Subject: Turbomolecular pump for our bench mass spectrometer

Hello,

We build a bench-top mass spectrometer and want a compact turbomolecular vacuum pump of our own for it, because late deliveries keep stopping our line. We need 3,000 a year.

The pump stands upright under the chamber, inlet up, in a bay 165 x 165 mm and 160 mm high, not counting hoses and cables. One person lifts it in at arm's length, so 3 kg at most. The chamber has an ISO-K63 flange (ISO 1609) and the backing line a KF16 flange (ISO 2861), held at 0.1 mbar. There is cooling water, 15 L/h at up to 20 °C and 4 bar, in hoses of 6 mm bore. Power is 70 to 85 V DC, 100 W at most, from a nine-way D-sub socket 600 mm away. The instrument needs a signal when the pump is at speed. Our earth wire ends in an M5 ring.

As fitted, we need 50 L/s of nitrogen, a nitrogen compression of 1e7, and less than 1e-7 mbar after the inlet flange has been baked at 90 °C. It should reach speed within two minutes. No lubricant vapour may reach the chamber. Chips sometimes fall from the sample holder; nothing over 2 mm may reach the blades. If the rotor seizes at full speed, everything must stay inside.

It should run 15,000 hours before going back to the factory, with routine upkeep on site that leaves the blades undisturbed. A failed drive must be changeable without letting air in. Operators must be able to let air in by hand, without tools, once the rotor is down to half speed.

We can pay 1,400 euros a pump. Our partner, a precision machine shop with a clean room, will build it. It assembles by hand, and can pay for small dedicated tools only where the numbers justify them.

Regards,
Instrument purchasing

**Design reasoning**

**How fast, how wide**

A turbine for high vacuum works only if its blades move about as fast as the gas; nitrogen averages 470 m/s at room temperature. A 64 mm rotor at 90,000 rpm has a tip speed of 302 m/s. At 60,000 rpm the same tip speed needs 96 mm, wider than the 95 mm inlet flange, so I take the higher speed.

The ring between the 42 mm hub and the 64 mm tips is 18.3 cm². At 11.8 L/s per cm², 216 L/s of nitrogen strikes it, so 50 L/s means passing on about a quarter.

**Ten stages from three blade patterns**

Steep blades give speed and flat ones compression. From the inlet down there is one stage at 40 degrees, three at 30 and six at 20. The stack is 66 mm high. I estimate 65 L/s bare, 56 with an inlet screen, and a nitrogen compression over 2e8.

A drag stage would allow a higher backing pressure, but the customer holds 0.1 mbar, so its fine clearances aren't worth their cost.

The rotor is milled from one piece of aluminium 7075-T6, with no joints between rows to upset the balance. Blade roots bear ρω²(R²−r²)/2, about 70 MPa. The hub bears an estimated 290 MPa, of a yield of 503.

A one-piece rotor means that the stators must slide in from the sides, in halves: 20 a pump, 60,000 a year. Milling them would break the price, so they are stamped from 0.5 mm aluminium 5052, with the vanes lanced and bent up. Ten different angles would need ten tools; three patterns need three. Turned spacer rings nest over each other and centre the stators. Axial blade gaps are 0.7 to 0.85 mm, and the tips clear the spacers by 0.5 mm.

**Keeping oil away from the chamber**

A ball bearing at each end would put one, with its lubricant, on the chamber side. Full magnetic suspension needs sensors and control on at least one axis, which 1,400 euros won't carry. So the upper end floats on permanent magnets and the lower end runs in an oiled ball bearing, below the blades.

Three rotating magnet rings, 34 x 28 x 4 mm, surround three fixed ones, 27 x 21 x 4 mm. The free rings leave a 0.5 mm gap; squeezed into the hub, still at least 0.41 mm. Such a pair centres the rotor but is unstable along the axis. I use that: the fixed stack stands 0.15 mm low, which pushes the rotor up with about 30 N and preloads the ball bearing. This offset is too fine to leave to stacked tolerances, so the magnet post screws 0.7 mm up or down in a three-arm bridge, on a 0.5 mm pitch, and is set from the inlet on the closed pump.

A dry safety bearing in the post surrounds the shaft's tip with 0.15 mm of clearance. Even with the lower bearing pushed fully over, the top of the rotor then moves only 0.27 mm, so the tip touches before magnets or blades do.

**A ball bearing at 90,000 rpm**

The lower bearing is a hybrid 625 with ceramic balls. Its steel bushing sits in two rubber rings, which damp the rotor as it passes its critical speeds. A thin rubber pad and graded shims above it take the thrust and set the blade gaps.

Oil comes from felts in a cup. Two felt tabs wipe it onto a conical nut on the shaft's end; the cone widens upward, so spinning drives the oil into the bearing. It returns through two drains. The cup comes out from below, behind a cover, with the blades undisturbed.

**Gas out, air in**

A ring-shaped gallery under the last row collects the gas, and a curved duct leads it to the KF16 stub. The hand-turned vent screw opens into the same gallery, so air doesn't blow through motor and bearing. A 0.7 mm hole in the base, between the screw's bore and the gallery, throttles it.

The inlet screen is stainless steel, with 1.5 mm holes in its dome, and pushes in by hand.

**If the rotor seizes**

The rotor carries about 8.2e-5 kg m² x 9,425 rad/s = 0.77 N m s of angular momentum. Stopped in 1 ms, that is 770 N m on the casing joint. Eight M3 screws of grade 12.9 on a 77 mm circle shear at 8 x 5.03 mm² x 730 MPa x 38.5 mm = 1,130 N m.

**Where drive and water go**

Under the base, the drive's 19 mm box and 16 mm fins would make the pump 180 mm high, over the bay's 160. So the module plugs onto the side, into a sealed bayonet socket that stays on the pump.

Water channels in the base would put only a wall between water and vacuum. A separate block of nickel-plated brass, screwed to the outside, avoids that. At 15 L/h, 16 W warms the water by 0.9 K. One of the base's outer grooves runs behind the block and costs it 4.5 mm of its 20 mm of contact height; I accept that.

**Making 3,000 a year**

- Base, casing, spacers, bridge, bottom cover, oil cup and magnet clamp are turned from aluminium 6061, and milled where they have ports or windows. The casing's locating bore and joint face are cut in one chucking.
- The shaft is stainless 420, turned, hardened and ground. Bushing, post, conical nut, vent screw and stub are turned from stainless 304.
- The drive housing and lid are zinc die castings, with 2 mm walls and 1.5 degrees of draft.
- The water block is milled, its nozzles turned. Felts and pad are die-cut; shims and cable clamp are laser-cut.
- Motor, magnets, bearings, wave spring, O-rings, connectors and screws are bought.

**Order of assembly**

1. Heat the rotor to 160 °C, drop in the cooled shaft, push in the magnet rings and add their retainer. Bond on the motor magnet and balance.
2. Bond the motor stator into the base, solder its leads to the socket and close that; fit stub and vent screw.
3. Fit shims, pad, bearing mount and clamp disc from below. Lower the rotor in and tighten the conical nut.
4. Slide in two stator halves, nest a spacer over them, and repeat.
5. Add the bridge with its post, the wave spring and the casing. The spring clamps the stack with 150 N/mm x 1.2 mm = 180 N.
6. Fit oil cup and cover, set the magnets' thrust, trim the balance at speed and push in the screen.
7. Add the water block and the drive module, which is built on the bench.

**Check against the brief**

- Bay: met in size; 145 mm high, about 121 x 147 mm on the floor. But the drive reaches 92.5 mm from the inlet's axis, and a flange in mid-bay leaves 82.5: missed there, unless a shorter plug and boss let the module in by over 10 mm. Question to the buyer: where is the flange?
- Mass: met; 2.35 kg against 3.
- Flanges: met; ISO-K63 (95 mm) and KF16 (30 mm).
- Water: 3.5 mm bores and barbs for 6 mm hose; the pressure is to be tested.
- Power: not shown against 100 W; the motor's 80 W at 70 V is 1.14 A, under the board's 2 A fuse, but the losses in motor and drive have to be added. A motor rated at 80 V may turn only 70/80 x 90,000 = 78,750 rpm on 70 V, so the winding is ordered for full speed on 70 V, and that is to be tested. On 85 V it would allow 85/70 x 90,000 = 109,000 rpm, so the drive must limit the speed to 90,000.
- D-sub lead: met; 750 mm for 600. Speed signal: wired to pin 4, but the circuit that gives it must still be drawn. M5 earth: met for a ring up to 10 mm across, with its neck bent clear of the shallow spot face.
- 50 L/s, compression 1e7 and 1e-7 mbar at 0.1 mbar backing: estimates pass on speed and compression; all three to be tested. Hydrogen compression is only about 500.
- Bake at 90 °C: missed, and still to be tested. The brittle rotating rings bear an estimated 55 MPa at 100 °C, of a strength of 80, and the bearing preload can fall to about 7 N; whether that keeps the balls from skidding has to be worked out. 55 of 80 is too near for a brittle part, so the drive must hold 85% speed while the flange is hot and until the rotor, which cools slowly in vacuum, has cooled too; the signal for it takes another core in the lead and an input on the drive board, and that circuit has still to be worked out. Spin alone pulls the rings with 7,500 kg/m³ x (9,425 rad/s x 0.0155 m)² = 160 MPa; 85% speed takes 28% off that, or 44 MPa, and the hub's squeeze stays, so about 11 of the 55 are left.
- Two minutes to speed: the rotor stores about 3.6 kJ, 46 s at a constant 80 W. At the constant torque that gives 80 W at full speed it takes twice that, about 91 s, before losses; to be tested.
- No lubricant vapour: to be tested. The blades hold vapour back only while they turn, so the pump should be vented as it stops. In a power cut with nobody there it isn't, so it needs a vent valve that opens by itself.
- Chips over 2 mm: met for chips that wide, since the holes over the blades are 1.5 mm; missed for a thin sliver, which can still pass endwise. The screen costs about 9 L/s. Question to the buyer: how thin do the chips get? Finer holes cost speed, and only 6 L/s are spare.
- Seized rotor: not shown. The joint's sum assumes the 1 ms and leaves out the screws' preload and uneven share; these, the casing wall against fragments and the chamber's clamps are to be worked out, then tested.
- 15,000 hours: to be tested. The bearing's basic rating life is only about 7,500 h at 27 N, the magnets' push less the rotor's weight; the rest depends on clean oil. That must double the life. ISO 281 asks for 4500/√(90,000 x 10.5) = 4.6 mm²/s, so the felts get an oil that keeps 5 at 100 °C. With slight contamination (0.3), a fatigue limit of 670/22 = 30 N and an equivalent load of 50 N, the life is then multiplied by 0.1 x (1 − 0.626 x (0.3 x 30/50)^(1/3))^−9.3 = 5.8. The standard assumes steel balls and ample oil, so the test decides. A bearing change needs rebalancing at the factory.
- Upkeep on site: met with the pump taken out; the cup is reached from underneath, where the bay leaves only 15 mm for hand and key.
- Drive change under vacuum: met.
- Venting by hand: met in layout; the rate is to be tested. Nothing stops the screw from being turned right out, and a throttle in the screw would then leave the whole hole open. So the throttle sits in the base, where it works with the screw out too.
- Price: not costed; parts, hours and tools must be added up against 1,400 euros before release. The magnet and ball bearing pair and the stamped stators serve it.
- Tooling: not costed; dedicated tools are kept to stators, screen, two castings, the die-cut pieces and a mandrel for the magnet rings.

I haven't put the baking signal, the vent valve or finer screen holes into the model that follows. The baking speed, the vent valve, the speed signal's circuit and the open sums hold up its release; the chips and the flange's place wait for the buyer's answer.

design.py (build123d, millimetres) builds the pieces and their assembly, and ends with product, the parts list, where each made piece names the folder of its shop programs. Its other words: bodies: what moves as one, the first standing still; joins: how the copies of a body hold; joints: a tree, each at 0 in the pose drawn; holds_by: the pair that keeps a setting, or hand, or load; flexible: thin and springy; stops: copies that meet at the end of a range; order: each copy with the way it comes from, and how far; show: about six seconds of the product at work; comes_out: pulls right out; yearly: how many are made in a year; spec: the ratings, loads, sizes and flows of such a product; harnesses: wires and cables with their ends, holds and runs, cut to length; tolerances: datums, sizes and fits that matter, by piece. Part 1 of 2:

FILE: design.py
"""Compact turbomolecular pump: DN63 ISO-K inlet, KF16 foreline, water block and plug-on drive module."""
from collections import namedtuple
from itertools import accumulate
from math import hypot, radians, sin, sqrt, tan

from build123d import *


Groove = namedtuple("Groove", "root z width")
Thread = namedtuple("Thread", "d pitch angle", defaults=[60])
Tapping = namedtuple("Tapping", "thread depth drilled")
Step = namedtuple("Step", "d low high low_edge high_edge")
Stage = namedtuple("Stage", "angle blades root_d room height")
Conductor = namedtuple("Conductor", "net colour amps")

M3, M4, M5 = Thread(3, 0.5), Thread(4, 0.7), Thread(5, 0.8)
M8F, M14F, M20F, M24F, G18 = Thread(8, 1), Thread(14, 0.5), Thread(20, 1), Thread(24, 1), Thread(9.73, 0.907, 55)
M3_CLEAR, M3_HEAD_ROOM, M3_SINK = 3.4, 6, 6.72
WASHER_D, WASHER_BORE, WASHER_T = 7, 3.2, 0.5
EDGE, LEAD_IN = 0.3, 0.7  # chamfers: broken edge, start of a thread
SEAL_LEAD_IN, SEAL_CONE = 1.2, 60  # depth and angle of the mouth of a seal bore, which opens wider than its O-ring
SEAL_FLARE = SEAL_LEAD_IN * tan(radians(SEAL_CONE / 2))
RELIEF_W = 1.6  # behind a thread
SLIP = 0.04  # play of a locating fit


def section(*corners, foot=0):
    """Half section of a round piece from corners (diameter, height[, chamfer]): out, up the outside, down the inside."""
    spots = [Vector(d / 2, z - foot) for d, z, *_ in corners]
    points = []
    for k, (spot, corner) in enumerate(zip(spots, corners)):
        neighbours = spots[k - 1], spots[(k + 1) % len(spots)]
        points += [spot + (n - spot).normalized() * corner[2] for n in neighbours] if any(corner[2:]) else [spot]
    return [(round(p.X, 4), round(p.Y, 4)) for p in points]


# Blade stack, from the foreline end up: flat rows compress, steep rows give speed.
# For nitrogen about 65 L/s (56 with the screen) and a compression over 2e8, for hydrogen near 500
LOWER = Stage(angle=20, blades=22, root_d=46, room=3.2, height=5.7)
MIDDLE = Stage(angle=30, blades=24, root_d=44, room=3.8, height=7.5)
UPPER = Stage(angle=40, blades=20, root_d=43, room=4.4, height=9.3)
STAGES = [LOWER] * 6 + [MIDDLE] * 3 + [UPPER]  # each a stator in its room, and a rotor row above it
STACK_D, STACK_Z, SPACER_BORE, BLADE_T, BLADE_GAP = 70, 62, 65, 0.6, 0.7
SPACER_D = STACK_D - 2 * SLIP
NEST_D, NEST_BORE, NEST_H = 67.8, 68, 1.3  # each spacer's lip closes round a stator and the step under it
STATOR_T, STATOR_BORE, STATOR_SPLIT = 0.5, 43, 0.1
VANES, VANE_FROM, VANE_TO, LANCE, VANE_BEND_R, BEND_K = 36, 23.3, 31.8, 0.05, 0.5, 0.38
SPOKE_W, STOP_HOLE_D = 1.5, 0.6  # the spokes bear 0.5 bar across one stator in an air inrush
NOTCH_D, NOTCH_CIRCLE, NOTCH_CHAMFER = 3, 68.6, 0.6  # gas that creeps up behind the spacers returns to the blades through the notched rims
SPOKE_ANGLES = [k * 360 / VANES for k in range(VANES // 2)]
*STATOR_Z, BRIDGE_Z = accumulate((stage.height for stage in STAGES), initial=STACK_Z)
WAVE_D, WAVE_BORE, WAVE_T, WAVES, WAVE_ROOM, WAVE_PRESS = 69.4, 65.4, 0.8, 5, 1.6, 0.2  # 180 N on the stack, 120 if that is 0.4 short

# Rotor: it turns clockwise seen from the inlet, so drag tightens the right-hand conical nut and magnet clamp.
# At 90,000 rpm the tips run at 302 m/s; blade roots bear 70 MPa and the hub 290, of a yield of 503
RPM, ROTOR_D, HUB_D, ROTOR_Z, ROTOR_TOP = 90000, 64, 42, STACK_Z - BLADE_GAP, BRIDGE_Z - BLADE_GAP
BELL_D, BELL_TOP, ROTOR_BORE, WELL_D, WELL_Z = 30, 75, 14, 29, 97.5
STATOR_ROOMS = [Groove(HUB_D, z - STACK_Z, stage.room) for z, stage in zip(STATOR_Z, STAGES)]

# Magnetic bearing, 105 N/mm sideways: the fixed stack stands low, so the rotor pulls up on the ball bearing with 30 N,
# and still pulls when baking has lengthened the blade stack and lifted the post.
# That pull is set on the closed pump, from the inlet: the post screws 0.7 up or down in the bridge, and is locked
MAGNETS, MAGNET_H, MAGNET_OFFSET = 3, 4, 0.15
OUTER_MAGNET_D, OUTER_MAGNET_BORE, INNER_MAGNET_D, INNER_MAGNET_BORE = 34, 28, 27, 21
POCKET_D = OUTER_MAGNET_D - 0.17  # rings matched to 0.005; at speed they bear 20 MPa at 80 C and 55 at 100 C, of a strength of 80
MOUTH_D, MOUTH_H, FUNNEL_H = 34.4, 6, 4  # the rings drop past the retainer's seat, and a cone of 4 degrees leads them into the pocket
RETAINER_H, RETAINER_D, RETAINER_NOSE_D = 10.5, MOUTH_D + 0.1, 33.4
OUTER_MAGNET_Z = ROTOR_TOP - RETAINER_H - MAGNETS * MAGNET_H
INNER_MAGNET_Z = OUTER_MAGNET_Z - MAGNET_OFFSET
CLAMP_Z, CLAMP_H, CLAMP_FLATS, CLAMP_FLAT_H = INNER_MAGNET_Z + MAGNETS * MAGNET_H, 5, 24, 2
POST_Z, POST_TOP, POST_BORE, POST_TRAVEL, POST_FLATS, POST_FLAT_H = INNER_MAGNET_Z - 3, 136.5, 7, 0.7, 12, 2
PILOT_D, PILOT_PLAY, PILOT_Z, PILOT_TOP = 16, 0.02, CLAMP_Z + CLAMP_H, BRIDGE_Z - POST_TRAVEL
POST_RELIEFS = Groove(18.6, CLAMP_Z - 0.6 - POST_Z, RELIEF_W), Groove(13.2, PILOT_TOP - POST_Z, RELIEF_W)
BRIDGE_FOOT, BRIDGE_TOP, BRIDGE_BOSS_D, LOCK_NUT_FLATS, LOCK_NUT_H = PILOT_Z + POST_TRAVEL, 131.5, 26, 18, 3
WINDOW_D, WINDOW_HUB_D, WINDOW_R, ARMS, ARM_W = 64, 28, 3.5, 3, 5
SAFETY_BORE, SAFETY_D, SAFETY_H, SAFETY_GAP, SAFETY_GRIP = 4, 9, 4, 0.15, 0.015  # size 684; baking takes a third of the grip

# Lower bearing: its bushing floats sideways in two rubber rings, and a third presses it up against a thin rubber pad,
# which gives under 0.01 to the magnets' pull. Graded shims set the blade gaps. In clean oil the bearing lasts over 20,000 h.
# The clamp disc is a ring nut of five turns, locked against its shoulder
BEARING_BORE, BEARING_D, BEARING_H, INNER_RING_D = 5, 16, 5, 8.5  # size 625
MOUNT_D, MOUNT_Z, MOUNT_TOP, WEB_BORE, FLOAT = 21, 29, 37, 13, 0.3
SHIMS, SHIM_T, SHIM_D, THRUST_PAD_D, THRUST_PAD_T, BUSHING_D, BUSHING_LIP = 2, 0.3, 20.5, 20, 0.5, 20.6, 13.25
BEARING_Z = MOUNT_Z + FLOAT
BUSHING_H = MOUNT_TOP - SHIMS * SHIM_T - THRUST_PAD_T - BEARING_Z
DAMPER_GROOVES = [Groove(18.5, 0.8, 2), Groove(18.5, 3.8, 2)]
DISC_H, DISC_BORE, THRUST_RECESS_D, THRUST_RECESS_H, THRUST_RING_BORE = 6.8, 11, 16.4, 0.9, 13
PIN_HOLE_D, PIN_HOLE_DEPTH, PIN_CIRCLE = 2.5, 2.5, 17

# Motor and shaft
MOTOR_D, MOTOR_BORE, MOTOR_Z, MOTOR_H, WINDING_D, WINDING_BORE, WINDING_H = 38, 17, 44, 12, 34, 19, 4
MOTOR_ROOM_D, MOTOR_ROOM_Z, SLEEVE_D, SLEEVE_BORE, SLEEVE_Z, SLEEVE_H = 36, 39, 16, 10, 43, 14
LEAD_GROOVE_D, LEAD_GROOVE_R, LEAD_GROOVE_Z = 10, 16.5, 46  # the stator's leads run down this groove to the socket's bore as it is lowered
SHAFT_Z, SHAFT_TOP, SHOULDER_D, COLLAR_D = 19.5, 106.5, 8, 16
SHAFT_FLATS, HEXAGON_TOP = 7, WELL_Z + 3  # a socket holds the shaft here while the conical nut is tightened
SHRINK = 0.055  # 0.042 at the least, of which speed and a rotor at 100 C take 0.039; the shaft drops in with 0.015 of play or more
SHAFT_RELIEF = Groove(3, 5, 1.6)
JOURNAL_Z = SHAFT_Z + SHAFT_RELIEF.z + SHAFT_RELIEF.width
SHAFT_STEPS = {
    "thread": Step(M4.d, SHAFT_Z, JOURNAL_Z, 0.5, 0),
    "journal": Step(BEARING_BORE + 0.005, JOURNAL_Z, BEARING_Z + BEARING_H, 0.2, 0),
    "shoulder": Step(SHOULDER_D, BEARING_Z + BEARING_H, MOUNT_TOP, 0.2, 0),
    "magnet seat": Step(SLEEVE_BORE - SLIP, MOUNT_TOP, SLEEVE_Z + SLEEVE_H, 0.2, 0),
    "collar": Step(COLLAR_D, SLEEVE_Z + SLEEVE_H, BELL_TOP, 0.2, EDGE),
    "rotor seat": Step(ROTOR_BORE + SHRINK, BELL_TOP, WELL_Z, 0, EDGE),
    "hexagon": Step(SHOULDER_D, WELL_Z, HEXAGON_TOP, 0, EDGE),
    "tip": Step(SAFETY_BORE - 2 * SAFETY_GAP, HEXAGON_TOP, SHAFT_TOP, 0, EDGE)}

# Oil feed and bottom cover
NUT_H, NUT_TIP_D, NUT_TOP_D, NUT_FLATS, NUT_FLAT_H = 17, 6, 8.4, 5, 3
NUT_TAPPING, NUT_PILOT_D, NUT_PILOT_H = Tapping(M4, 11, 13), BEARING_BORE + 0.015, 3.6  # the ground journal centres the nut
SUMP_D, SUMP_TOP, DRAIN_D, DRAIN_CIRCLE = 38, 22, 4, 31
CUP_Z, CUP_H, CUP_D, CUP_BORE, CUP_FLOOR = 9.5, 12.2, 37.5, 34.5, 1.5
FELT_D, FELT_BORE, FELT_T, WICK_T, WICK_GAP, WICK_TIP, WICK_ROOT = 34, 16, 5, 1, 5.7, 3, 8
COVER_Z, COVER_D, COVER_SEAT, COVER_ROOM_D, COVER_CIRCLE, COVER_SCREWS = 0.5, 58, 4, 60, 48, 4
COVER_GROOVE, PULLER_TAPPING = Groove(35, 5, 2.7), Tapping(M5, 5.5, 6.8)  # a screw in the blind thread pulls the cover out
M3_TAPPING = Tapping(M3, 7, 8.5)

# Base
BODY_D, BASE_H, PORT_Z, PORT_R = 91, 55, 41.5, 43.5
COOLING_GROOVES = [Groove(85, 4 + 8.5 * k, 4.5) for k in range(3)]
FORELINE_AT, EARTH_AT, SOCKET_AT, VENT_AT, BLOCK_AT = 180, 149, 90, 55, 270  # degrees round the axis
SPIGOT_GROOVE, DISC_RELIEF = Groove(67, 57, 2.7), Groove(24.4, MOUNT_Z - RELIEF_W, RELIEF_W)
GALLERY_D, GALLERY_Z, DUCT_R, DUCT_W, DUCT_ARC, DUCT_Z = 63, 56, 26, 10, 50, 31.5
BOLT_CIRCLE, BOLTS, BOLT_SEAT, BOLT_L = 77, 8, 27, 35
BOLT_TAPPING, JACK_AT, JACK_Z = Tapping(M3, 8, 9.5), 135, 46  # two long M4 screws jack the casing off its O-ring
EARTH_R, EARTH_Z, EARTH_SPOT_D, EARTH_TAPPING = 45, 38.5, 10, Tapping(M5, 9.5, 11.5)  # masked in anodising, as are the seats and seal faces

# Casing; the flange is ISO-K63 (ISO 1609)
HEIGHT, SKIRT_TOP, NECK_Z, NECK_D = 145, 83, 97, 75
FLANGE_D, FLANGE_Z, RECESS_D, RECESS_Z = 95, HEIGHT - 12, 70, HEIGHT - 4.5
RIM_GROOVE_R, RIM_GROOVE_Z = 1.5, HEIGHT - 5.5
CLAW_D, CLAW_BORE, CLAW_DEPTH, CLAW_R = 90, 80, 2, 1.5
THROAT_D, THROAT_Z = 65, BRIDGE_TOP + WAVE_ROOM

# Inlet screen: its wall is slit into flared fingers on necks 2 wide, which spring in by 0.08 and press on the bore with 2 N each
SCREEN_SEAT_D, SCREEN_FOOT_D, SCREEN_RIM_D, FINGERS = 69, 68.4, 69.16, 24
SLIT_W, SLIT_FROM, SLIT_HEAD_L, SLIT_HEAD_W = 0.6, 32.9, 6.6, 1.2
SCREEN_Z, SCREEN_H, SCREEN_T, SCREEN_BEND_R = 134.5, 5.4, 0.4, 1.2
DOME_R, DOME_H, MESH_D, MESH_PITCH, MESH_FIELD_D, STRIP_L, STRIP_W = 150, 3.5, 1.5, 1.9, 62.3, 34, 7
FINGER_HOLES, WALL_HOLE_D, WALL_STEP, WALL_ROWS = 4, 1.3, 3.2, (2.4, 4.2)

# Foreline stub; the flange is KF16 (ISO 2861)
KF_D, KF_RIM, KF_TAPER, KF_RECESS_D, KF_RECESS_H, KF_TUBE_D = 30, 3, 15, 17.2, 2.5, 20
STUB_L, STUB_BORE, STUB_COLLAR_D, STUB_COLLAR_L, HOOK_HOLE_AT = 21, 15, 25, 9, 6
STUB_SHANK, STUB_GROOVE, STUB_MOUTH_D, STUB_SPOT_D = 13.5, Groove(18, -3.9, 2.7), 21, 25.5
STUB_TAPPING = Tapping(M20F, 15.8, PORT_R - DUCT_R)  # nine turns hold three times what the stub's neck does

# Vent screw, G1/8 (ISO 228)
VENT_R, VENT_SPOT_D, VENT_KNOB_D, VENT_KNOB_H, VENT_SHANK, VENT_WAY_D = 44.5, 18, 16, 9, 12.5, 4
VENT_RELIEF, VENT_TAPPING = Groove(8.4, -2.5, 2.5), Tapping(G18, 14, 17)
VENT_GLAND_D, GLAND_DEPTH, VENT_RING_BORE, VENT_CROSS_D = 14, 1.15, 10, 2
RISER_R, RISER_Z = 29, 48  # the air rises into the gallery under the blades, away from motor, bearing and oil
RESTRICTOR_D = 0.7  # at the riser's foot, so that it throttles with the screw out too
FLUTES, FLUTE_D, FLUTE_CIRCLE = 10, 3, 17.4

# Water block and nozzles: 15 L/h carries off 16 W, warms by 1 K and keeps the base near 35 C
BLOCK_L, BLOCK_H, BLOCK_Z, BLOCK_FRONT, BLOCK_SCREW_PITCH, BLOCK_SINK = 56, 20, 29, 53.5, 11.5, 3.3
NOZZLE_Y, NOZZLE_HEX, NOZZLE_HEX_L, NOZZLE_L, NOZZLE_D, BARB_D, BARB_L = 47.5, 12, 4.5, 25, 6.5, 7.3, 5
WATER_D, WATER_Y, WATER_SLANT = 3.5, 49.5, 6  # two slanted holes meet in front of the saddle
NOZZLE_SHANK, NOZZLE_GROOVE, NOZZLE_MOUTH_D = 10, Groove(6.5, -3.2, 2), 8.8
NOZZLE_TAPPING = Tapping(M8F, 11.5, 13.1)

# Socket and bayonet plug, shell size 12
SOCKET_W, SOCKET_T, SOCKET_HOLES, SOCKET_D, SOCKET_L, SOCKET_WAY_D, SOCKET_GLAND_D = 26, 2, 20.6, 23, 19, 14, 18
RING_D, RING_FROM, RING_TO, BAYONET_AT, BAYONET_D, BAYONET_PIN_D, BAYONET_TURN = 30, 12.5, 23, 15, 26, 2, 30
SOCKET_NECK, LEVER_RIBS, LEVER_RIB_PITCH = Groove(21, SOCKET_T, 3), 4, 2
PLUG_D, LEVER_R = 20, 27
TAIL_D, TAIL_L, TAIL_CIRCLE, PLUG_BORE, PLUG_FLOOR = 1.5, 3, 7, 16, RING_TO  # solder cups; the plug's stand in its hollow back shell

# Drive module: x along it from the plug's axis, y up, z away from the pump
MODULE_R, MODULE_L, MODULE_W, MODULE_MID, MODULE_CORNER = 73.5, 74, 41, (23, -6.5), 4
HOUSING_H, LID_H, CAST_WALL, DRAFT, BEAD_W, BEAD_H = 11, 8, 2, 1.5, 0.5, 1
BOSS_D, BOSS_H = 26, MODULE_R - PORT_R - RING_TO
GRUB_AT, GRUB_L, GRUB_TIP_R = (90, 270), 4, 8.7  # the set screws stand in holes of the plug's shell
FINS, FIN_PITCH, FIN_MID, FIN_T, FIN_W, FIN_H, FIN_CORNER = 6, 7.5, (39.5, -7.5), 2.2, 32, 16, 2
RIB_AT, RIB_L, RIB_T, RIB_H = (61.5, -19.5), 6, 2.4, 21.5
PILLARS, PILLAR_D, PILLAR_TAPPING = [(50.75, 7), (-7, -20)], 6.5, Tapping(M3, 7, 8.5)
OUTLET_X, OUTLET_L, OUTLET_W, OUTLET_H, OUTLET_SCREW_PITCH, STRAP_T = 64.5, 7, 19, 7, 12.5, 1.5
LEAD_D, LEAD_Z, STRAP_Z, OUTLET_MOUTH_R = 6, 8, HOUSING_H - BEAD_H, 0.8  # the clamp squeezes the lead by a sixth, behind a rounded mouth
BOARD_L, BOARD_W, BOARD_T, BOARD_Z, BOARD_HOLE_D = 68, 35, 1.6, 5, 3.2
WASHER_ROOM = 0.7  # the lid shuts on the rim, and wave washers under its pillars hold the board down
BOND_AT, BOND_W, BOND_Z, LUG_SPOT = (55, -22), 8, 10, (54.5, -21.5)  # the earth core's own screw, on a boss that lifts its ring over the board's parts
LUG_T, LUG_WASHER_D = 0.8, 6  # the screw presses the crimped ring on a serrated washer
LUG_CORE_D, LUG_CORE_DEPTH, LUG_CORE_DRAFT = 2, 6, 2.5  # the boss is cored, then drilled and tapped
MOTOR_PADS, SUPPLY_PADS, PAD_PITCH = (-8.5, -10), (54, -10), 2.5
WIRE_NOTCH_L, WIRE_NOTCH_W = 5, 7  # one in each end of the board: for the plug's wires, and for the lead's jacket
GAP_PAD_AT, GAP_PAD_L, GAP_PAD_W, GAP_PAD_T = (33, -6.5), 12, 32, 3.5  # under the six power transistors
DSUB_AT, DSUB_TURN, DSUB_T = (-45.5, -122.5), 22, 15

# Wiring. The 2 A fuse on the board lies under what every wire and contact bears
AMPS, SIGNAL_AMPS = 1.5, 0.02
MOTOR_WIRES = {  # by contact of socket and plug, in the order of the pads of J2: the phases between the two leads of the thermal switch
    "A": Conductor("START", "white", SIGNAL_AMPS), "B": Conductor("U", "brown", AMPS), "C": Conductor("V", "black", AMPS),
    "D": Conductor("W", "grey", AMPS), "E": Conductor("COOL", "violet", SIGNAL_AMPS)}
CORES = {  # by pin of the D-sub plug, which is also the pad of J1
    1: Conductor("VIN", "red", AMPS), 2: Conductor("GND", "black", AMPS), 3: Conductor("START", "white", SIGNAL_AMPS),
    4: Conductor("NORMAL", "orange", SIGNAL_AMPS), 5: Conductor("TACHO", "blue", SIGNAL_AMPS)}
EARTH_PIN = 6  # pins 7 to 9 are free
LEAD_L, CORE_L, EARTH_CORE_L, RISE_L, PLUG_LOOP_L, MOTOR_LEAD_L = 750, 50, 65, 13, 55, 62  # free lengths
JACKET_X, GLUE_X, LOOP_Z = 56, -7.8, 13  # in the module: the jacket's end, the plug's wires in their notch, the loops over the board
PLUG_LOOP = [(-3, 1), (6, 1), (11, -4.5), (6, -10), (-4, -10)]
CORE_LOOP, EARTH_LOOP = [(47, 0), (42, 0), (38, -5), (42, -10), (49, -10)], [(46, 1), (33, 1), (27, -10), (33, -20)]
MOTOR_LEAD_PITCH = 1.1
MOTOR_LOOP = [(0, 20, 0), (2, 25, -5), (2, 33, -5), (-5, 33, 0), (-5, 21.5, 1), (3, 21.5, 4), (3, 27, 4), (0, 33, 0)]  # an S in the socket's bore
LEAD_LIE = [(-75, -83, 5), (-121, -46, 7), (-163, -30, 4), (-205, -2, 4), (-203, 51, 4), (-154, 77, 13),
            (-97, 8, 26), (-163, -48, 26), (-195, -22, 13), (-191, 15, 8), (-116, 56, 11), (-94, 75, 33)]

BASE = section(
    (COVER_ROOM_D, 0, EDGE), (BODY_D, 0, 0.5), (BODY_D, BASE_H, EDGE), (STACK_D - SLIP, BASE_H),
    (STACK_D - SLIP, STACK_Z - NEST_H, EDGE), (NEST_D, STACK_Z - NEST_H), (NEST_D, STACK_Z),
    (GALLERY_D, STACK_Z), (GALLERY_D, GALLERY_Z), (MOTOR_D + SLIP, GALLERY_Z, EDGE), (MOTOR_D + SLIP, MOTOR_Z),
    (MOTOR_ROOM_D, MOTOR_Z), (MOTOR_ROOM_D, MOTOR_ROOM_Z), (WEB_BORE, MOTOR_ROOM_Z), (WEB_BORE, MOUNT_TOP),
    (MOUNT_D, MOUNT_TOP), (MOUNT_D, MOUNT_Z, EDGE), (M24F.d, MOUNT_Z), (M24F.d, SUMP_TOP),
    (SUMP_D, SUMP_TOP), (SUMP_D, COVER_SEAT + 1.2), (SUMP_D + 1.2, COVER_SEAT), (COVER_ROOM_D, COVER_SEAT))
CASING = section(
    (STACK_D + 1.2, BASE_H), (BODY_D, BASE_H, EDGE), (BODY_D, SKIRT_TOP), (NECK_D, NECK_Z), (NECK_D, FLANGE_Z),
    (FLANGE_D, FLANGE_Z, EDGE), (FLANGE_D, HEIGHT, EDGE), (RECESS_D, HEIGHT, EDGE), (RECESS_D, RECESS_Z),
    (SCREEN_SEAT_D, SCREEN_Z + SCREEN_H), (SCREEN_SEAT_D, SCREEN_Z), (THROAT_D, SCREEN_Z), (THROAT_D, THROAT_Z),
    (STACK_D, THROAT_Z), (STACK_D, BASE_H + 1.4), foot=BASE_H)
ROTOR = section(
    (BELL_D, ROTOR_Z, EDGE), (HUB_D, ROTOR_Z), (HUB_D, ROTOR_TOP), (MOUTH_D, ROTOR_TOP, EDGE),
    (MOUTH_D, ROTOR_TOP - MOUTH_H), (POCKET_D, ROTOR_TOP - MOUTH_H - FUNNEL_H),
    (POCKET_D, OUTER_MAGNET_Z), (WELL_D, OUTER_MAGNET_Z), (WELL_D, WELL_Z, 1), (ROTOR_BORE, WELL_Z),
    (ROTOR_BORE, BELL_TOP, EDGE), (BELL_D, BELL_TOP, 2), foot=ROTOR_Z)
BRIDGE = section(
    (PILOT_D, BRIDGE_FOOT, EDGE), (BRIDGE_BOSS_D, BRIDGE_FOOT, EDGE), (BRIDGE_BOSS_D, BRIDGE_Z), (NEST_D, BRIDGE_Z, 0.2),
    (NEST_D, BRIDGE_Z + NEST_H), (SPACER_D, BRIDGE_Z + NEST_H), (SPACER_D, BRIDGE_TOP, EDGE), (M14F.d, BRIDGE_TOP),
    (M14F.d, BRIDGE_Z), (PILOT_D, BRIDGE_Z), foot=BRIDGE_FOOT)
POST = section(
    (SAFETY_D - SAFETY_GRIP, POST_Z, 0.2), (INNER_MAGNET_D, POST_Z), (INNER_MAGNET_D, INNER_MAGNET_Z), (INNER_MAGNET_BORE - SLIP, INNER_MAGNET_Z),
    (INNER_MAGNET_BORE - SLIP, CLAMP_Z - 1.6), (M20F.d, CLAMP_Z - 0.6), (M20F.d, PILOT_Z, LEAD_IN), (PILOT_D - PILOT_PLAY, PILOT_Z),
    (PILOT_D - PILOT_PLAY, PILOT_TOP, EDGE), (M14F.d, PILOT_TOP), (M14F.d, POST_TOP, EDGE), (POST_BORE, POST_TOP),
    (POST_BORE, POST_Z + SAFETY_H), (SAFETY_D - SAFETY_GRIP, POST_Z + SAFETY_H), foot=POST_Z)
LOCK_NUT = section((M14F.d, 0), (LOCK_NUT_FLATS + 3, 0), (LOCK_NUT_FLATS + 3, LOCK_NUT_H), (M14F.d, LOCK_NUT_H))
SHAFT = section(
    (0, SHAFT_Z), *[corner for s in SHAFT_STEPS.values() for corner in ((s.d, s.low, s.low_edge), (s.d, s.high, s.high_edge))],
    (0, SHAFT_TOP), foot=SHAFT_Z)
RETAINER = section(
    (WELL_D, 0), (RETAINER_NOSE_D, 0), (RETAINER_NOSE_D, RETAINER_H - MOUTH_H), (RETAINER_D, RETAINER_H - MOUTH_H, 0.2),
    (RETAINER_D, RETAINER_H), (WELL_D, RETAINER_H))
CLAMP = section((M20F.d, 0), (INNER_MAGNET_D, 0), (INNER_MAGNET_D, CLAMP_H, EDGE), (M20F.d, CLAMP_H))
BUSHING = section(
    (BEARING_D, 0, 0.2), (BUSHING_D, 0, 0.2), (BUSHING_D, BUSHING_H), (BUSHING_LIP, BUSHING_H), (BUSHING_LIP, BEARING_H), (BEARING_D, BEARING_H))
DISC = section(
    (DISC_BORE, 0), (M24F.d, 0), (M24F.d, DISC_H, 0.6), (THRUST_RECESS_D, DISC_H),
    (THRUST_RECESS_D, DISC_H - THRUST_RECESS_H), (DISC_BORE, DISC_H - THRUST_RECESS_H))
NUT = section((0, 0), (NUT_TIP_D, 0), (NUT_TOP_D, NUT_H), (NUT_PILOT_D, NUT_H, 0.2), (NUT_PILOT_D, NUT_H - NUT_PILOT_H), (0, NUT_H - NUT_PILOT_H))
CUP = section((0, 0), (CUP_D, 0), (CUP_D, CUP_H, 0.5), (CUP_BORE, CUP_H), (CUP_BORE, CUP_FLOOR), (0, CUP_FLOOR))
COVER = section(
    (0, COVER_Z), (COVER_D, COVER_Z), (COVER_D, COVER_SEAT, EDGE), (SUMP_D - 0.1, COVER_SEAT), (SUMP_D - 0.1, CUP_Z, EDGE), (0, CUP_Z), foot=COVER_Z)
STUB = section(
    (STUB_BORE, -STUB_SHANK), (M20F.d, -STUB_SHANK, LEAD_IN), (M20F.d, -SEAL_LEAD_IN),
    (STUB_MOUTH_D - 0.2, -SEAL_LEAD_IN), (STUB_MOUTH_D - 0.2, 0), (STUB_COLLAR_D, 0), (STUB_COLLAR_D, STUB_COLLAR_L),
    (KF_TUBE_D, STUB_COLLAR_L), (KF_TUBE_D, STUB_L - KF_RIM - (KF_D - KF_TUBE_D) / 2 * tan(radians(KF_TAPER))), (KF_D, STUB_L - KF_RIM),
    (KF_D, STUB_L, EDGE), (KF_RECESS_D, STUB_L, 0.2), (KF_RECESS_D, STUB_L - KF_RECESS_H), (STUB_BORE, STUB_L - KF_RECESS_H))
VENT = section(
    (VENT_WAY_D, -VENT_SHANK), (G18.d, -VENT_SHANK, LEAD_IN), (G18.d, 0), (VENT_KNOB_D, 0, 0.2), (VENT_KNOB_D, VENT_KNOB_H, 0.5),
    (0, VENT_KNOB_H), (0, 0), (VENT_WAY_D, 0))
NOZZLE = section(
    (WATER_D, -NOZZLE_SHANK), (M8F.d, -NOZZLE_SHANK, LEAD_IN), (M8F.d, -SEAL_LEAD_IN),
    (NOZZLE_MOUTH_D - 0.2, -SEAL_LEAD_IN), (NOZZLE_MOUTH_D - 0.2, 0), (NOZZLE_HEX, 0), (NOZZLE_HEX + 2, 0.6),
    (NOZZLE_HEX + 2, NOZZLE_HEX_L - 0.6), (NOZZLE_HEX, NOZZLE_HEX_L), (NOZZLE_D, NOZZLE_HEX_L),
    (NOZZLE_D, NOZZLE_L - 2 * BARB_L), (BARB_D, NOZZLE_L - 2 * BARB_L + 0.6), (NOZZLE_D, NOZZLE_L - BARB_L),
    (BARB_D, NOZZLE_L - BARB_L + 0.6), (NOZZLE_D - 0.5, NOZZLE_L), (WATER_D, NOZZLE_L))


def spacer_section(stage):
    """Heights count from the underside of its stator. The top spacer ends in a second lip, for the bridge."""
    top, foot = stage.height, STATOR_T - NEST_H
    step = [(SPACER_D, top - NEST_H, EDGE), (NEST_D, top - NEST_H), (NEST_D, top)]
    lip = [(SPACER_D, top - foot, EDGE), (NEST_BORE, top - foot), (NEST_BORE, top)]
    return section((NEST_BORE, foot), (SPACER_D, foot), *(lip if stage == UPPER else step),
                   (SPACER_BORE, top), (SPACER_BORE, STATOR_T, NOTCH_CHAMFER), (NEST_BORE, STATOR_T))


def port(angle, radius, z=PORT_Z):
    """A plane on the side of the base: z outward, y up."""
    out = Vector(1, 0).rotate(Axis.Z, angle)
    return Plane(out * radius + (0, 0, z), x_dir=out.rotate(Axis.Z, 90), z_dir=out)


FORELINE, SOCKET, MODULE = port(FORELINE_AT, PORT_R), port(SOCKET_AT, PORT_R), port(SOCKET_AT, MODULE_R)
VENT_PORT, EARTH = port(VENT_AT, VENT_R), port(EARTH_AT, EARTH_R, EARTH_Z)
BLOCK_SEAT, BLOCK_TAPPING = port(BLOCK_AT, BODY_D / 2, BLOCK_Z), Tapping(M3, 12.5, 14)
BLOCK_ENDS = [Plane((side * BLOCK_L / 2, -NOZZLE_Y, 0), x_dir=(0, 0, 1), z_dir=(side, 0, 0)) for side in (-1, 1)]
BOLT_SPOTS = PolarLocations(BOLT_CIRCLE / 2, BOLTS, 180 / BOLTS).locations
JACK_SPOTS = PolarLocations(BOLT_CIRCLE / 2, 2, JACK_AT).locations
RISER_SPOTS = PolarLocations(RISER_R, 1, VENT_AT).locations
FLUTE_SPOTS = PolarLocations(FLUTE_CIRCLE / 2, FLUTES).locations
NOTCH_SPOTS = PolarLocations(NOTCH_CIRCLE / 2, VANES // 2 - 1, 6.3, 180 - 360 / VANES).locations  # between the spokes
COVER_SPOTS = PolarLocations(COVER_CIRCLE / 2, COVER_SCREWS, 45).locations
DRAIN_SPOTS = PolarLocations(DRAIN_CIRCLE / 2, 2, SOCKET_AT).locations  # one also drains the socket's bore
LEAD_GROOVE_SPOTS = PolarLocations(LEAD_GROOVE_R, 1, SOCKET_AT).locations
TAIL_SPOTS = PolarLocations(TAIL_CIRCLE / 2, len(MOTOR_WIRES), 90).locations
PIN_SPOTS = PolarLocations(PIN_CIRCLE / 2, 2).locations
SOCKET_SPOTS = GridLocations(SOCKET_HOLES, SOCKET_HOLES, 2, 2).locations
BLOCK_SPOTS = GridLocations(0, BLOCK_SCREW_PITCH, 1, 2).locations
STRAP_SPOTS = GridLocations(0, OUTLET_SCREW_PITCH, 1, 2).locations
UP, DOWN = (Align.CENTER, Align.CENTER, Align.MIN), (Align.CENTER, Align.CENTER, Align.MAX)
FLIP = Rot(180, 0, 0)


def ring(d, bore, height, z=0, edge=0):
    with BuildPart() as part:
        with BuildSketch(Plane.XY.offset(z)):
            Circle(d / 2)
            Circle(bore / 2, mode=Mode.SUBTRACT)
        extrude(amount=height)
        if edge:
            chamfer(part.edges().filter_by(GeomType.CIRCLE), edge)
    return part.part


def turned(half_section, *grooves):
    """A half section revolved about z, less its outside grooves."""
    with BuildPart() as part:
        with BuildSketch(Plane.XZ):
            Polygon(*half_section, align=None)
            for groove in grooves:
                with Locations((groove.root / 2, groove.z)):
                    Rectangle(BODY_D, groove.width, align=Align.MIN, mode=Mode.SUBTRACT)
        revolve(axis=Axis.Z)
    return part.part


def tapped(tapping):
    """The room of a blind tapped hole under z = 0."""
    with BuildPart() as hole:
        Cylinder(tapping.thread.d / 2, tapping.depth, align=DOWN)
        Cylinder(round(tapping.thread.d - tapping.thread.pitch, 1) / 2, tapping.drilled, align=DOWN)
    return hole.part


def make_base():
    with BuildPart() as base:
        add(turned(BASE, SPIGOT_GROOVE, *COOLING_GROOVES))
        add(ring(DISC_RELIEF.root, M24F.d - 1, DISC_RELIEF.width, DISC_RELIEF.z), mode=Mode.SUBTRACT)
        with BuildSketch(Plane.XY.offset(DUCT_Z)):  # duct from the gallery down to the foreline
            with BuildLine(mode=Mode.PRIVATE):
                path = CenterArc((0, 0), DUCT_R, FORELINE_AT - DUCT_ARC / 2, DUCT_ARC)
            SlotArc(path, DUCT_W)
        extrude(amount=GALLERY_Z - DUCT_Z, mode=Mode.SUBTRACT)
        with Locations(FORELINE):
            Cylinder(STUB_SPOT_D / 2, STUB_L, align=UP, mode=Mode.SUBTRACT)
            CounterSinkHole(STUB_MOUTH_D / 2, STUB_MOUTH_D / 2 + SEAL_FLARE, -STUB_GROOVE.z, SEAL_CONE)
            add(tapped(STUB_TAPPING), mode=Mode.SUBTRACT)
        with Locations(SOCKET):
            Box(BODY_D, 2 * (PORT_Z - COOLING_GROOVES[-1].z - 1), SOCKET_L, align=UP, mode=Mode.SUBTRACT)
            CounterBoreHole(SOCKET_WAY_D / 2, SOCKET_GLAND_D / 2, GLAND_DEPTH, PORT_R - WINDING_D / 2 + 1)
            with Locations(SOCKET_SPOTS):
                add(tapped(M3_TAPPING), mode=Mode.SUBTRACT)
        with Locations(LEAD_GROOVE_SPOTS), Locations((0, 0, LEAD_GROOVE_Z)):
            Cylinder(LEAD_GROOVE_D / 2, GALLERY_Z - LEAD_GROOVE_Z, align=UP, mode=Mode.SUBTRACT)
        with Locations(VENT_PORT):
            Cylinder(VENT_SPOT_D / 2, VENT_KNOB_H, align=UP, mode=Mode.SUBTRACT)
            Hole(VENT_GLAND_D / 2, GLAND_DEPTH)
            add(tapped(VENT_TAPPING), mode=Mode.SUBTRACT)
        with Locations(RISER_SPOTS), Locations((0, 0, GALLERY_Z)):
            Cylinder(VENT_WAY_D / 2, GALLERY_Z - RISER_Z, align=DOWN, mode=Mode.SUBTRACT)
            Cylinder(RESTRICTOR_D / 2, GALLERY_Z - PORT_Z, align=DOWN, mode=Mode.SUBTRACT)
        with Locations(EARTH):
            Cylinder(EARTH_SPOT_D / 2, M5.d, align=UP, mode=Mode.SUBTRACT)
            add(tapped(EARTH_TAPPING), mode=Mode.SUBTRACT)
        with Locations(BLOCK_SEAT), Locations(BLOCK_SPOTS):
            add(tapped(BLOCK_TAPPING), mode=Mode.SUBTRACT)
        with Locations(BOLT_SPOTS), Locations(FLIP):
            CounterBoreHole(M3_CLEAR / 2, M3_HEAD_ROOM / 2, BOLT_SEAT)
        with Locations(JACK_SPOTS), Locations(FLIP):
            CounterBoreHole(M4.d / 2, M3_HEAD_ROOM / 2, JACK_Z)
        with Locations(COVER_SPOTS), Locations(Pos(Z=COVER_SEAT) * FLIP):
            add(tapped(M3_TAPPING), mode=Mode.SUBTRACT)
        with Locations(DRAIN_SPOTS), Locations((0, 0, SUMP_TOP)):  # oil runs back to the felts
            Cylinder(DRAIN_D / 2, MOTOR_ROOM_Z - SUMP_TOP, align=UP, mode=Mode.SUBTRACT)
    return base.part


def make_casing():
    with BuildPart() as casing:
        add(turned(CASING))
        add(ring(CLAW_D, CLAW_BORE, CLAW_DEPTH, FLANGE_Z - BASE_H), mode=Mode.SUBTRACT)
        floor = FLANGE_Z + CLAW_DEPTH - BASE_H
        fillet(casing.edges().filter_by_position(Axis.Z, floor - 0.1, floor + 0.1), CLAW_R)
        with Locations((0, 0, RIM_GROOVE_Z - BASE_H)):
            Torus(FLANGE_D / 2, RIM_GROOVE_R, mode=Mode.SUBTRACT)
        with Locations(BOLT_SPOTS), Locations(FLIP):
            add(tapped(BOLT_TAPPING), mode=Mode.SUBTRACT)
    return casing.part


def blade_row(stage):
    """Flat radial blades on a root ring; their upper edges lead as the rotor turns clockwise."""
    height = stage.height - stage.room
    lean, half = height / 2 / tan(radians(stage.angle)), BLADE_T / 2 / sin(radians(stage.angle))
    with BuildPart() as blade:
        with BuildSketch(Plane.YZ):
            Polygon((lean - half, 0), (lean + half, 0), (-lean + half, height), (-lean - half, height), align=None)
        extrude(amount=ROTOR_D)
        add(ring(ROTOR_D, HUB_D, height), rotation=(0, 0, 180), mode=Mode.INTERSECT)
    with BuildPart() as row:
        add(ring(stage.root_d, HUB_D - 2, height))
        with PolarLocations(0, stage.blades):
            add(blade.part)
    return row.part


def make_rotor():
    rows = {stage: blade_row(stage) for stage in set(STAGES)}
    with BuildPart() as rotor:
        add(turned(ROTOR))
        add([Pos(Z=room.z + room.width) * rows[stage] for room, stage in zip(STATOR_ROOMS, STAGES)])
    return rotor.part


def between_spokes(inset):
    """Corners of a window (inset 0) or of the vane that is lanced from it (inset LANCE), beside a spoke along x."""
    inner, outer = VANE_FROM + inset, VANE_TO - inset
    return [Vector(outer, SPOKE_W), *[Vector(x, -inset).rotate(Axis.Z, 360 / VANES) for x in (outer, inner)], Vector(inner, SPOKE_W)]


def bend_allowance(stage):
    return radians(stage.angle) * (VANE_BEND_R + BEND_K * STATOR_T)


def stop_holes(stage):
    """Where the cuts round the steeper vanes end, so that they don't tear on."""
    ends = [] if stage == LOWER else [Vector(x, SPOKE_W + bend_allowance(stage) / 2) for x in (VANE_FROM, VANE_TO)]
    return [end.rotate(Axis.Z, angle) for angle in SPOKE_ANGLES for end in ends]


def vane(stage):
    """A vane bent up from its spoke, against the lean of the rotor blades."""
    outer, *free_edge, inner = between_spokes(LANCE)
    hinge = Axis((0, SPOKE_W, STATOR_T + VANE_BEND_R), (1, 0, 0))
    with BuildPart() as flat:
        with BuildSketch():
            Polygon(outer, *[corner - (0, bend_allowance(stage)) for corner in free_edge], inner, align=None)
        extrude(amount=STATOR_T)
    with BuildPart() as bent:
        revolve(flat.faces().sort_by(Axis.Y)[0], hinge, stage.angle)
        add(flat.part.rotate(hinge, stage.angle))
    return bent.part


def make_stator_half(stage):
    one, spokes = vane(stage), [Rot(Z=angle) for angle in SPOKE_ANGLES]
    with BuildPart() as stator:
        with BuildSketch():
            Circle(NEST_D / 2)
            Circle(STATOR_BORE / 2, mode=Mode.SUBTRACT)
            split(bisect_by=Plane.XZ.offset(-STATOR_SPLIT / 2), keep=Keep.BOTTOM)
            with Locations(spokes):
                Polygon(*between_spokes(0), align=None, mode=Mode.SUBTRACT)
            with Locations(NOTCH_SPOTS):
                Circle(NOTCH_D / 2, mode=Mode.SUBTRACT)
        extrude(amount=STATOR_T)
        with Locations(spokes):
            add(one)
        if holes := stop_holes(stage):
            with Locations(holes):
                Hole(STOP_HOLE_D / 2)
    return stator.part


def make_spacer(stage):
    return turned(spacer_section(stage))


def bridge_windows():
    with BuildSketch() as windows:
        Circle(WINDOW_D / 2)
        Circle(WINDOW_HUB_D / 2, mode=Mode.SUBTRACT)
        with PolarLocations(WINDOW_D / 2, ARMS):
            Rectangle(WINDOW_D, ARM_W, mode=Mode.SUBTRACT)
        fillet(windows.vertices(), WINDOW_R)
    return windows.sketch


def make_bridge():
    with BuildPart() as bridge:
        add(turned(BRIDGE))
        extrude(bridge_windows(), BRIDGE_TOP - BRIDGE_FOOT, mode=Mode.SUBTRACT)
    return bridge.part


def with_flats(blank, count, across, height, z=0):
    """A turned piece with spanner flats from z up."""
    with BuildPart() as part:
        add(blank)
        with Locations((0, 0, z)), PolarLocations(across, count):
            Box(across, 2 * across, height, align=UP, mode=Mode.SUBTRACT)
    return part.part


def make_magnet_post():
    return with_flats(turned(POST, *POST_RELIEFS), 2, POST_FLATS, POST_FLAT_H, POST_TOP - POST_FLAT_H - POST_Z)


def make_lock_nut():
    with BuildPart() as nut:
        add(turned(LOCK_NUT))
        with BuildSketch():
            RegularPolygon(LOCK_NUT_FLATS / 2, 6, major_radius=False)
        extrude(amount=LOCK_NUT_H, mode=Mode.INTERSECT)
    return nut.part


def make_magnet_clamp():
    return with_flats(turned(CLAMP), 2, CLAMP_FLATS, CLAMP_FLAT_H)


def make_magnet_retainer():
    return turned(RETAINER)


def make_shaft():
    return with_flats(turned(SHAFT, SHAFT_RELIEF), 6, SHAFT_FLATS, HEXAGON_TOP - WELL_Z, WELL_Z - SHAFT_Z)


def make_bushing():
    return turned(BUSHING, *DAMPER_GROOVES)


def make_shim():
    return ring(SHIM_D, WEB_BORE, SHIM_T)


def make_thrust_pad():
    return ring(THRUST_PAD_D, WEB_BORE, THRUST_PAD_T)


def make_clamp_disc():
    with BuildPart() as disc:
        add(turned(DISC))
        with Locations(PIN_SPOTS):
            Cylinder(PIN_HOLE_D / 2, PIN_HOLE_DEPTH, align=UP, mode=Mode.SUBTRACT)
    return disc.part


def make_conical_nut():
    with BuildPart() as nut:
        add(with_flats(turned(NUT), 6, NUT_FLATS, NUT_FLAT_H))  # for a socket, through the sump
        with Locations((0, 0, NUT_H)):
            add(tapped(NUT_TAPPING), mode=Mode.SUBTRACT)
    return nut.part


def make_oil_cup():
    return turned(CUP)


def make_oil_felt():
    return ring(FELT_D, FELT_BORE, FELT_T)


def make_wick():
    with BuildPart() as wick:
        add(ring(FELT_D, FELT_BORE, WICK_T))
        with BuildSketch(), PolarLocations(0, 2):  # the tabs press on the conical nut
            Polygon((WICK_GAP / 2, WICK_TIP / 2), (WICK_GAP / 2, -WICK_TIP / 2),
                    (FELT_BORE / 2 + 1, -WICK_ROOT / 2), (FELT_BORE / 2 + 1, WICK_ROOT / 2), align=None)
        extrude(amount=WICK_T)
    return wick.part


def make_bottom_cover():
    with BuildPart() as cover:
        add(turned(COVER, COVER_GROOVE))
        with Locations(COVER_SPOTS), Locations(FLIP):
            CounterSinkHole(M3_CLEAR / 2, M3_SINK / 2, counter_sink_angle=90)
        add(FLIP * tapped(PULLER_TAPPING), mode=Mode.SUBTRACT)
    return cover.part


def screen_room(inset, height=SCREEN_H):
    """What the screen's lower face (inset 0) or upper face (inset SCREEN_T) encloses."""
    flare = (SCREEN_RIM_D - SCREEN_FOOT_D) / 2 / SCREEN_H
    r, dome_foot = SCREEN_FOOT_D / 2 - inset * hypot(1, flare), (sqrt(DOME_H * (2 * (DOME_R + inset) - DOME_H)), inset)
    with BuildPart() as room:
        with BuildSketch(Plane.XZ) as half:
            with BuildLine():
                Polyline(dome_foot, (r + flare * inset, inset), (r + flare * height, height), (0, height), (0, DOME_H + inset))
                TangentArc((0, DOME_H + inset), dome_foot, tangent=(1, 0))
            make_face()
            fillet(half.vertices().sort_by_distance((r, inset))[0], SCREEN_BEND_R + SCREEN_T - inset)
        revolve(axis=Axis.Z)
    return room.part


def mesh_spots():
    """Staggered holes over the dome, less a plain strip across its middle."""
    reach = range(-int(MESH_FIELD_D / MESH_PITCH), int(MESH_FIELD_D / MESH_PITCH))
    spots = [(i * MESH_PITCH * sqrt(3) / 2, (j + i % 2 / 2) * MESH_PITCH) for i in reach for j in reach]
    return [(x, y) for x, y in spots if hypot(x, y) < MESH_FIELD_D / 2 and (abs(x) > STRIP_L / 2 or abs(y) > STRIP_W / 2)]

def wall_spots():
    angles = [(finger + 0.5) * 360 / FINGERS + (k - (FINGER_HOLES - 1) / 2) * WALL_STEP for finger in range(FINGERS) for k in range(FINGER_HOLES)]
    return [port(angle, SCREEN_SEAT_D / 2, z) for z in WALL_ROWS for angle in angles]


def make_inlet_screen():
    normals = [Vector(x, y, sqrt(DOME_R ** 2 - x ** 2 - y ** 2)) for x, y in mesh_spots()]
    on_dome = [Plane(normal + (0, 0, DOME_H - DOME_R), z_dir=normal) for normal in normals]
    with BuildPart() as screen:
        add(screen_room(0))
        add(screen_room(SCREEN_T), mode=Mode.SUBTRACT)
        with BuildSketch(), PolarLocations(SLIT_FROM, FINGERS):
            Rectangle(SCREEN_H, SLIT_W, align=(Align.MIN, Align.CENTER))
            SlotOverall(SLIT_HEAD_L, SLIT_HEAD_W, rotation=90)
        extrude(amount=SCREEN_H, mode=Mode.SUBTRACT)
        with Locations(wall_spots()):
            Cylinder(WALL_HOLE_D / 2, 4 * SCREEN_T, mode=Mode.SUBTRACT)
        with Locations(on_dome):
            Cylinder(MESH_D / 2, 4 * SCREEN_T, mode=Mode.SUBTRACT)
    return screen.part


def make_foreline_stub():
    with BuildPart() as stub:
        add(turned(STUB, STUB_GROOVE))
        with Locations(port(90, STUB_COLLAR_D / 2, HOOK_HOLE_AT)):  # for a hook spanner
            Hole(PIN_HOLE_D / 2, PIN_HOLE_DEPTH)
    return stub.part


def make_vent_screw():
    with BuildPart() as vent:
        add(turned(VENT, VENT_RELIEF))
        with Locations(port(0, 0, VENT_RELIEF.z / 2)):
            Cylinder(VENT_CROSS_D / 2, G18.d, align=UP, mode=Mode.SUBTRACT)
        with Locations(FLUTE_SPOTS):
            Hole(FLUTE_D / 2)
    return vent.part


def make_water_block():
    with BuildPart() as block:
        with BuildSketch():
            Rectangle(BLOCK_L, BLOCK_FRONT, align=(Align.CENTER, Align.MAX))
            Circle(BODY_D / 2, mode=Mode.SUBTRACT)
        extrude(amount=BLOCK_H / 2, both=True)
        with Locations(BLOCK_ENDS):
            CounterSinkHole(NOZZLE_MOUTH_D / 2, NOZZLE_MOUTH_D / 2 + SEAL_FLARE, -NOZZLE_GROOVE.z, SEAL_CONE)
            add(tapped(NOZZLE_TAPPING), mode=Mode.SUBTRACT)
        for angle in (WATER_SLANT, 180 - WATER_SLANT):
            with Locations((0, -WATER_Y)), Locations(port(angle, -0.5, 0)):
                Cylinder(WATER_D / 2, BLOCK_L / 2, align=UP, mode=Mode.SUBTRACT)
        with Locations(port(BLOCK_AT, BLOCK_FRONT, 0)), Locations(BLOCK_SPOTS):
            CounterBoreHole(M3_CLEAR / 2, M3_HEAD_ROOM / 2, BLOCK_SINK)
    return block.part


def make_hose_nozzle():
    with BuildPart() as nozzle:
        add(turned(NOZZLE, NOZZLE_GROOVE))
        with BuildSketch():
            RegularPolygon(NOZZLE_HEX / 2, 6, major_radius=False)
        extrude(amount=NOZZLE_L, both=True, mode=Mode.INTERSECT)
    return nozzle.part


def module_tub(rim, depth, inset=0):
    """The drafted outside of a module shell under its rim, or with an inset its hollow."""
    with BuildPart() as tub:
        with BuildSketch(Plane.XY.offset(rim)), Locations(MODULE_MID):
            RectangleRounded(MODULE_L - 2 * inset, MODULE_W - 2 * inset, MODULE_CORNER - inset)
        extrude(amount=inset - depth, taper=DRAFT)
        fillet(tub.edges().group_by(Axis.Z)[0], 0.5 if inset else 1)
    return tub.part


def module_shell(depth):
    with BuildPart() as shell:
        add(module_tub(depth, depth))
        with BuildSketch(Plane.XY.offset(depth)), Locations(MODULE_MID):
            RectangleRounded(MODULE_L + 2 * BEAD_W, MODULE_W + 2 * BEAD_W, MODULE_CORNER + BEAD_W)
        extrude(amount=-BEAD_H, taper=DRAFT)
        add(module_tub(depth, depth, CAST_WALL), mode=Mode.SUBTRACT)
    return shell.part


def drive_housing_casting():
    wall_x, end_x = MODULE_MID[0] + MODULE_L / 2 - CAST_WALL / 2, OUTLET_X + OUTLET_L / 2
    with BuildPart() as casting:
        add(module_shell(HOUSING_H))
        with BuildSketch(Plane.XY.offset(CAST_WALL / 2)), Locations(FIN_MID), GridLocations(FIN_PITCH, 0, FINS, 1):
            Rectangle(FIN_T, FIN_W)
        extrude(amount=-FIN_H - CAST_WALL / 2, taper=DRAFT)
        fillet(casting.edges().group_by(Axis.Z)[0].filter_by(lambda edge: edge.length < FIN_T), FIN_CORNER)
        with BuildSketch(Plane.XY.offset(CAST_WALL)):
            Circle(BOSS_D / 2)
            with Locations(PILLARS):
                Circle(PILLAR_D / 2)
        extrude(amount=-BOSS_H - CAST_WALL, taper=DRAFT)
        back = casting.faces().filter_by(Plane.XY).filter_by_position(Axis.Z, -0.1, 0.1).sort_by(SortBy.AREA)[-1]
        end_fin = back.edges().sort_by_distance((wall_x, FIN_MID[1]))[0]
        fillet([end_fin, *[edge for root in back.inner_wires() for edge in root.edges()]], 0.6)
        with BuildSketch(Plane.XY.offset(CAST_WALL)), Locations(PILLARS):
            Circle(PILLAR_D / 2)
        extrude(amount=BOARD_Z - CAST_WALL, taper=DRAFT)
        with BuildSketch(Plane.XY.offset(CAST_WALL)), Locations(BOND_AT):
            RectangleRounded(BOND_W, BOND_W, 1.5)
        extrude(amount=BOND_Z - CAST_WALL, taper=DRAFT)
        with BuildSketch(Plane.XY.offset(BOND_Z)), Locations(LUG_SPOT):
            Circle(LUG_CORE_D / 2)
        extrude(amount=-LUG_CORE_DEPTH, taper=LUG_CORE_DRAFT, mode=Mode.SUBTRACT)
        with BuildSketch(Plane.XY.offset(STRAP_Z)), Locations(RIB_AT):
            RectangleRounded(RIB_L, RIB_T, 0.8)
        extrude(amount=-RIB_H, taper=DRAFT)
        with BuildSketch(Plane.XY.offset(CAST_WALL)):
            Circle(PLUG_D / 2 - 0.2)
        extrude(amount=-BOSS_H - CAST_WALL, taper=DRAFT, mode=Mode.SUBTRACT)
        with BuildSketch(Plane.XY.offset(STRAP_Z)), Locations(((wall_x + end_x) / 2, 0)):
            RectangleRounded(end_x - wall_x, OUTLET_W, 0.6)
        extrude(amount=-OUTLET_H, taper=DRAFT)
        with BuildSketch(Plane.YZ.offset(end_x)) as bed:
            with Locations((0, LEAD_Z - LEAD_D / 2)):
                Trapezoid(LEAD_D + 0.7, LEAD_D + 1, 90 + 2 * DRAFT, align=(Align.CENTER, Align.MIN))
            fillet(bed.vertices().group_by(Axis.Y)[0], LEAD_D / 2 - 0.2)
        extrude(amount=wall_x - end_x - CAST_WALL, mode=Mode.SUBTRACT)
        end_edges = casting.faces().sort_by(Axis.X)[-1].edges()
        fillet(end_edges.filter_by(lambda edge: (edge.center() - (end_x, 0, LEAD_Z)).length < LEAD_D / 2 + 1), OUTLET_MOUTH_R)
    return casting.part


def make_drive_housing():
    with BuildPart() as housing:
        add(drive_housing_casting())
        Hole(PLUG_D / 2)
        with Locations((0, 0, BOARD_Z)), Locations(PILLARS):
            add(tapped(PILLAR_TAPPING), mode=Mode.SUBTRACT)
        with Locations((OUTLET_X, 0, STRAP_Z)), Locations(STRAP_SPOTS):
            Hole(M3.d / 2)
        with Locations(LUG_SPOT):
            Hole(M3.d / 2)
        with Locations([port(angle, BOSS_D / 2, -BOSS_H / 2) for angle in GRUB_AT]):
            Hole(M3.d / 2, 2 * GRUB_L)
    return housing.part


def make_drive_lid():
    pillar_end = BOARD_Z + BOARD_T + WASHER_ROOM - HOUSING_H
    with BuildPart() as lid:
        add(module_shell(LID_H).moved(Pos(Z=-LID_H)).mirror(Plane.XY))
        with BuildSketch(Plane.XY.offset(LID_H - CAST_WALL)), Locations(PILLARS):
            Circle(PILLAR_D / 2)
        extrude(amount=pillar_end - LID_H + CAST_WALL, taper=DRAFT)
        with BuildSketch(Plane.XY.offset(LID_H)), Locations(PILLARS):
            Circle(M3_CLEAR / 2)
        extrude(amount=pillar_end - LID_H, taper=-1, mode=Mode.SUBTRACT)
        with Locations((0, 0, LID_H)), Locations(PILLARS):
            CounterSinkHole(M3_CLEAR / 2, M3_SINK / 2, counter_sink_angle=90)
    return lid.part
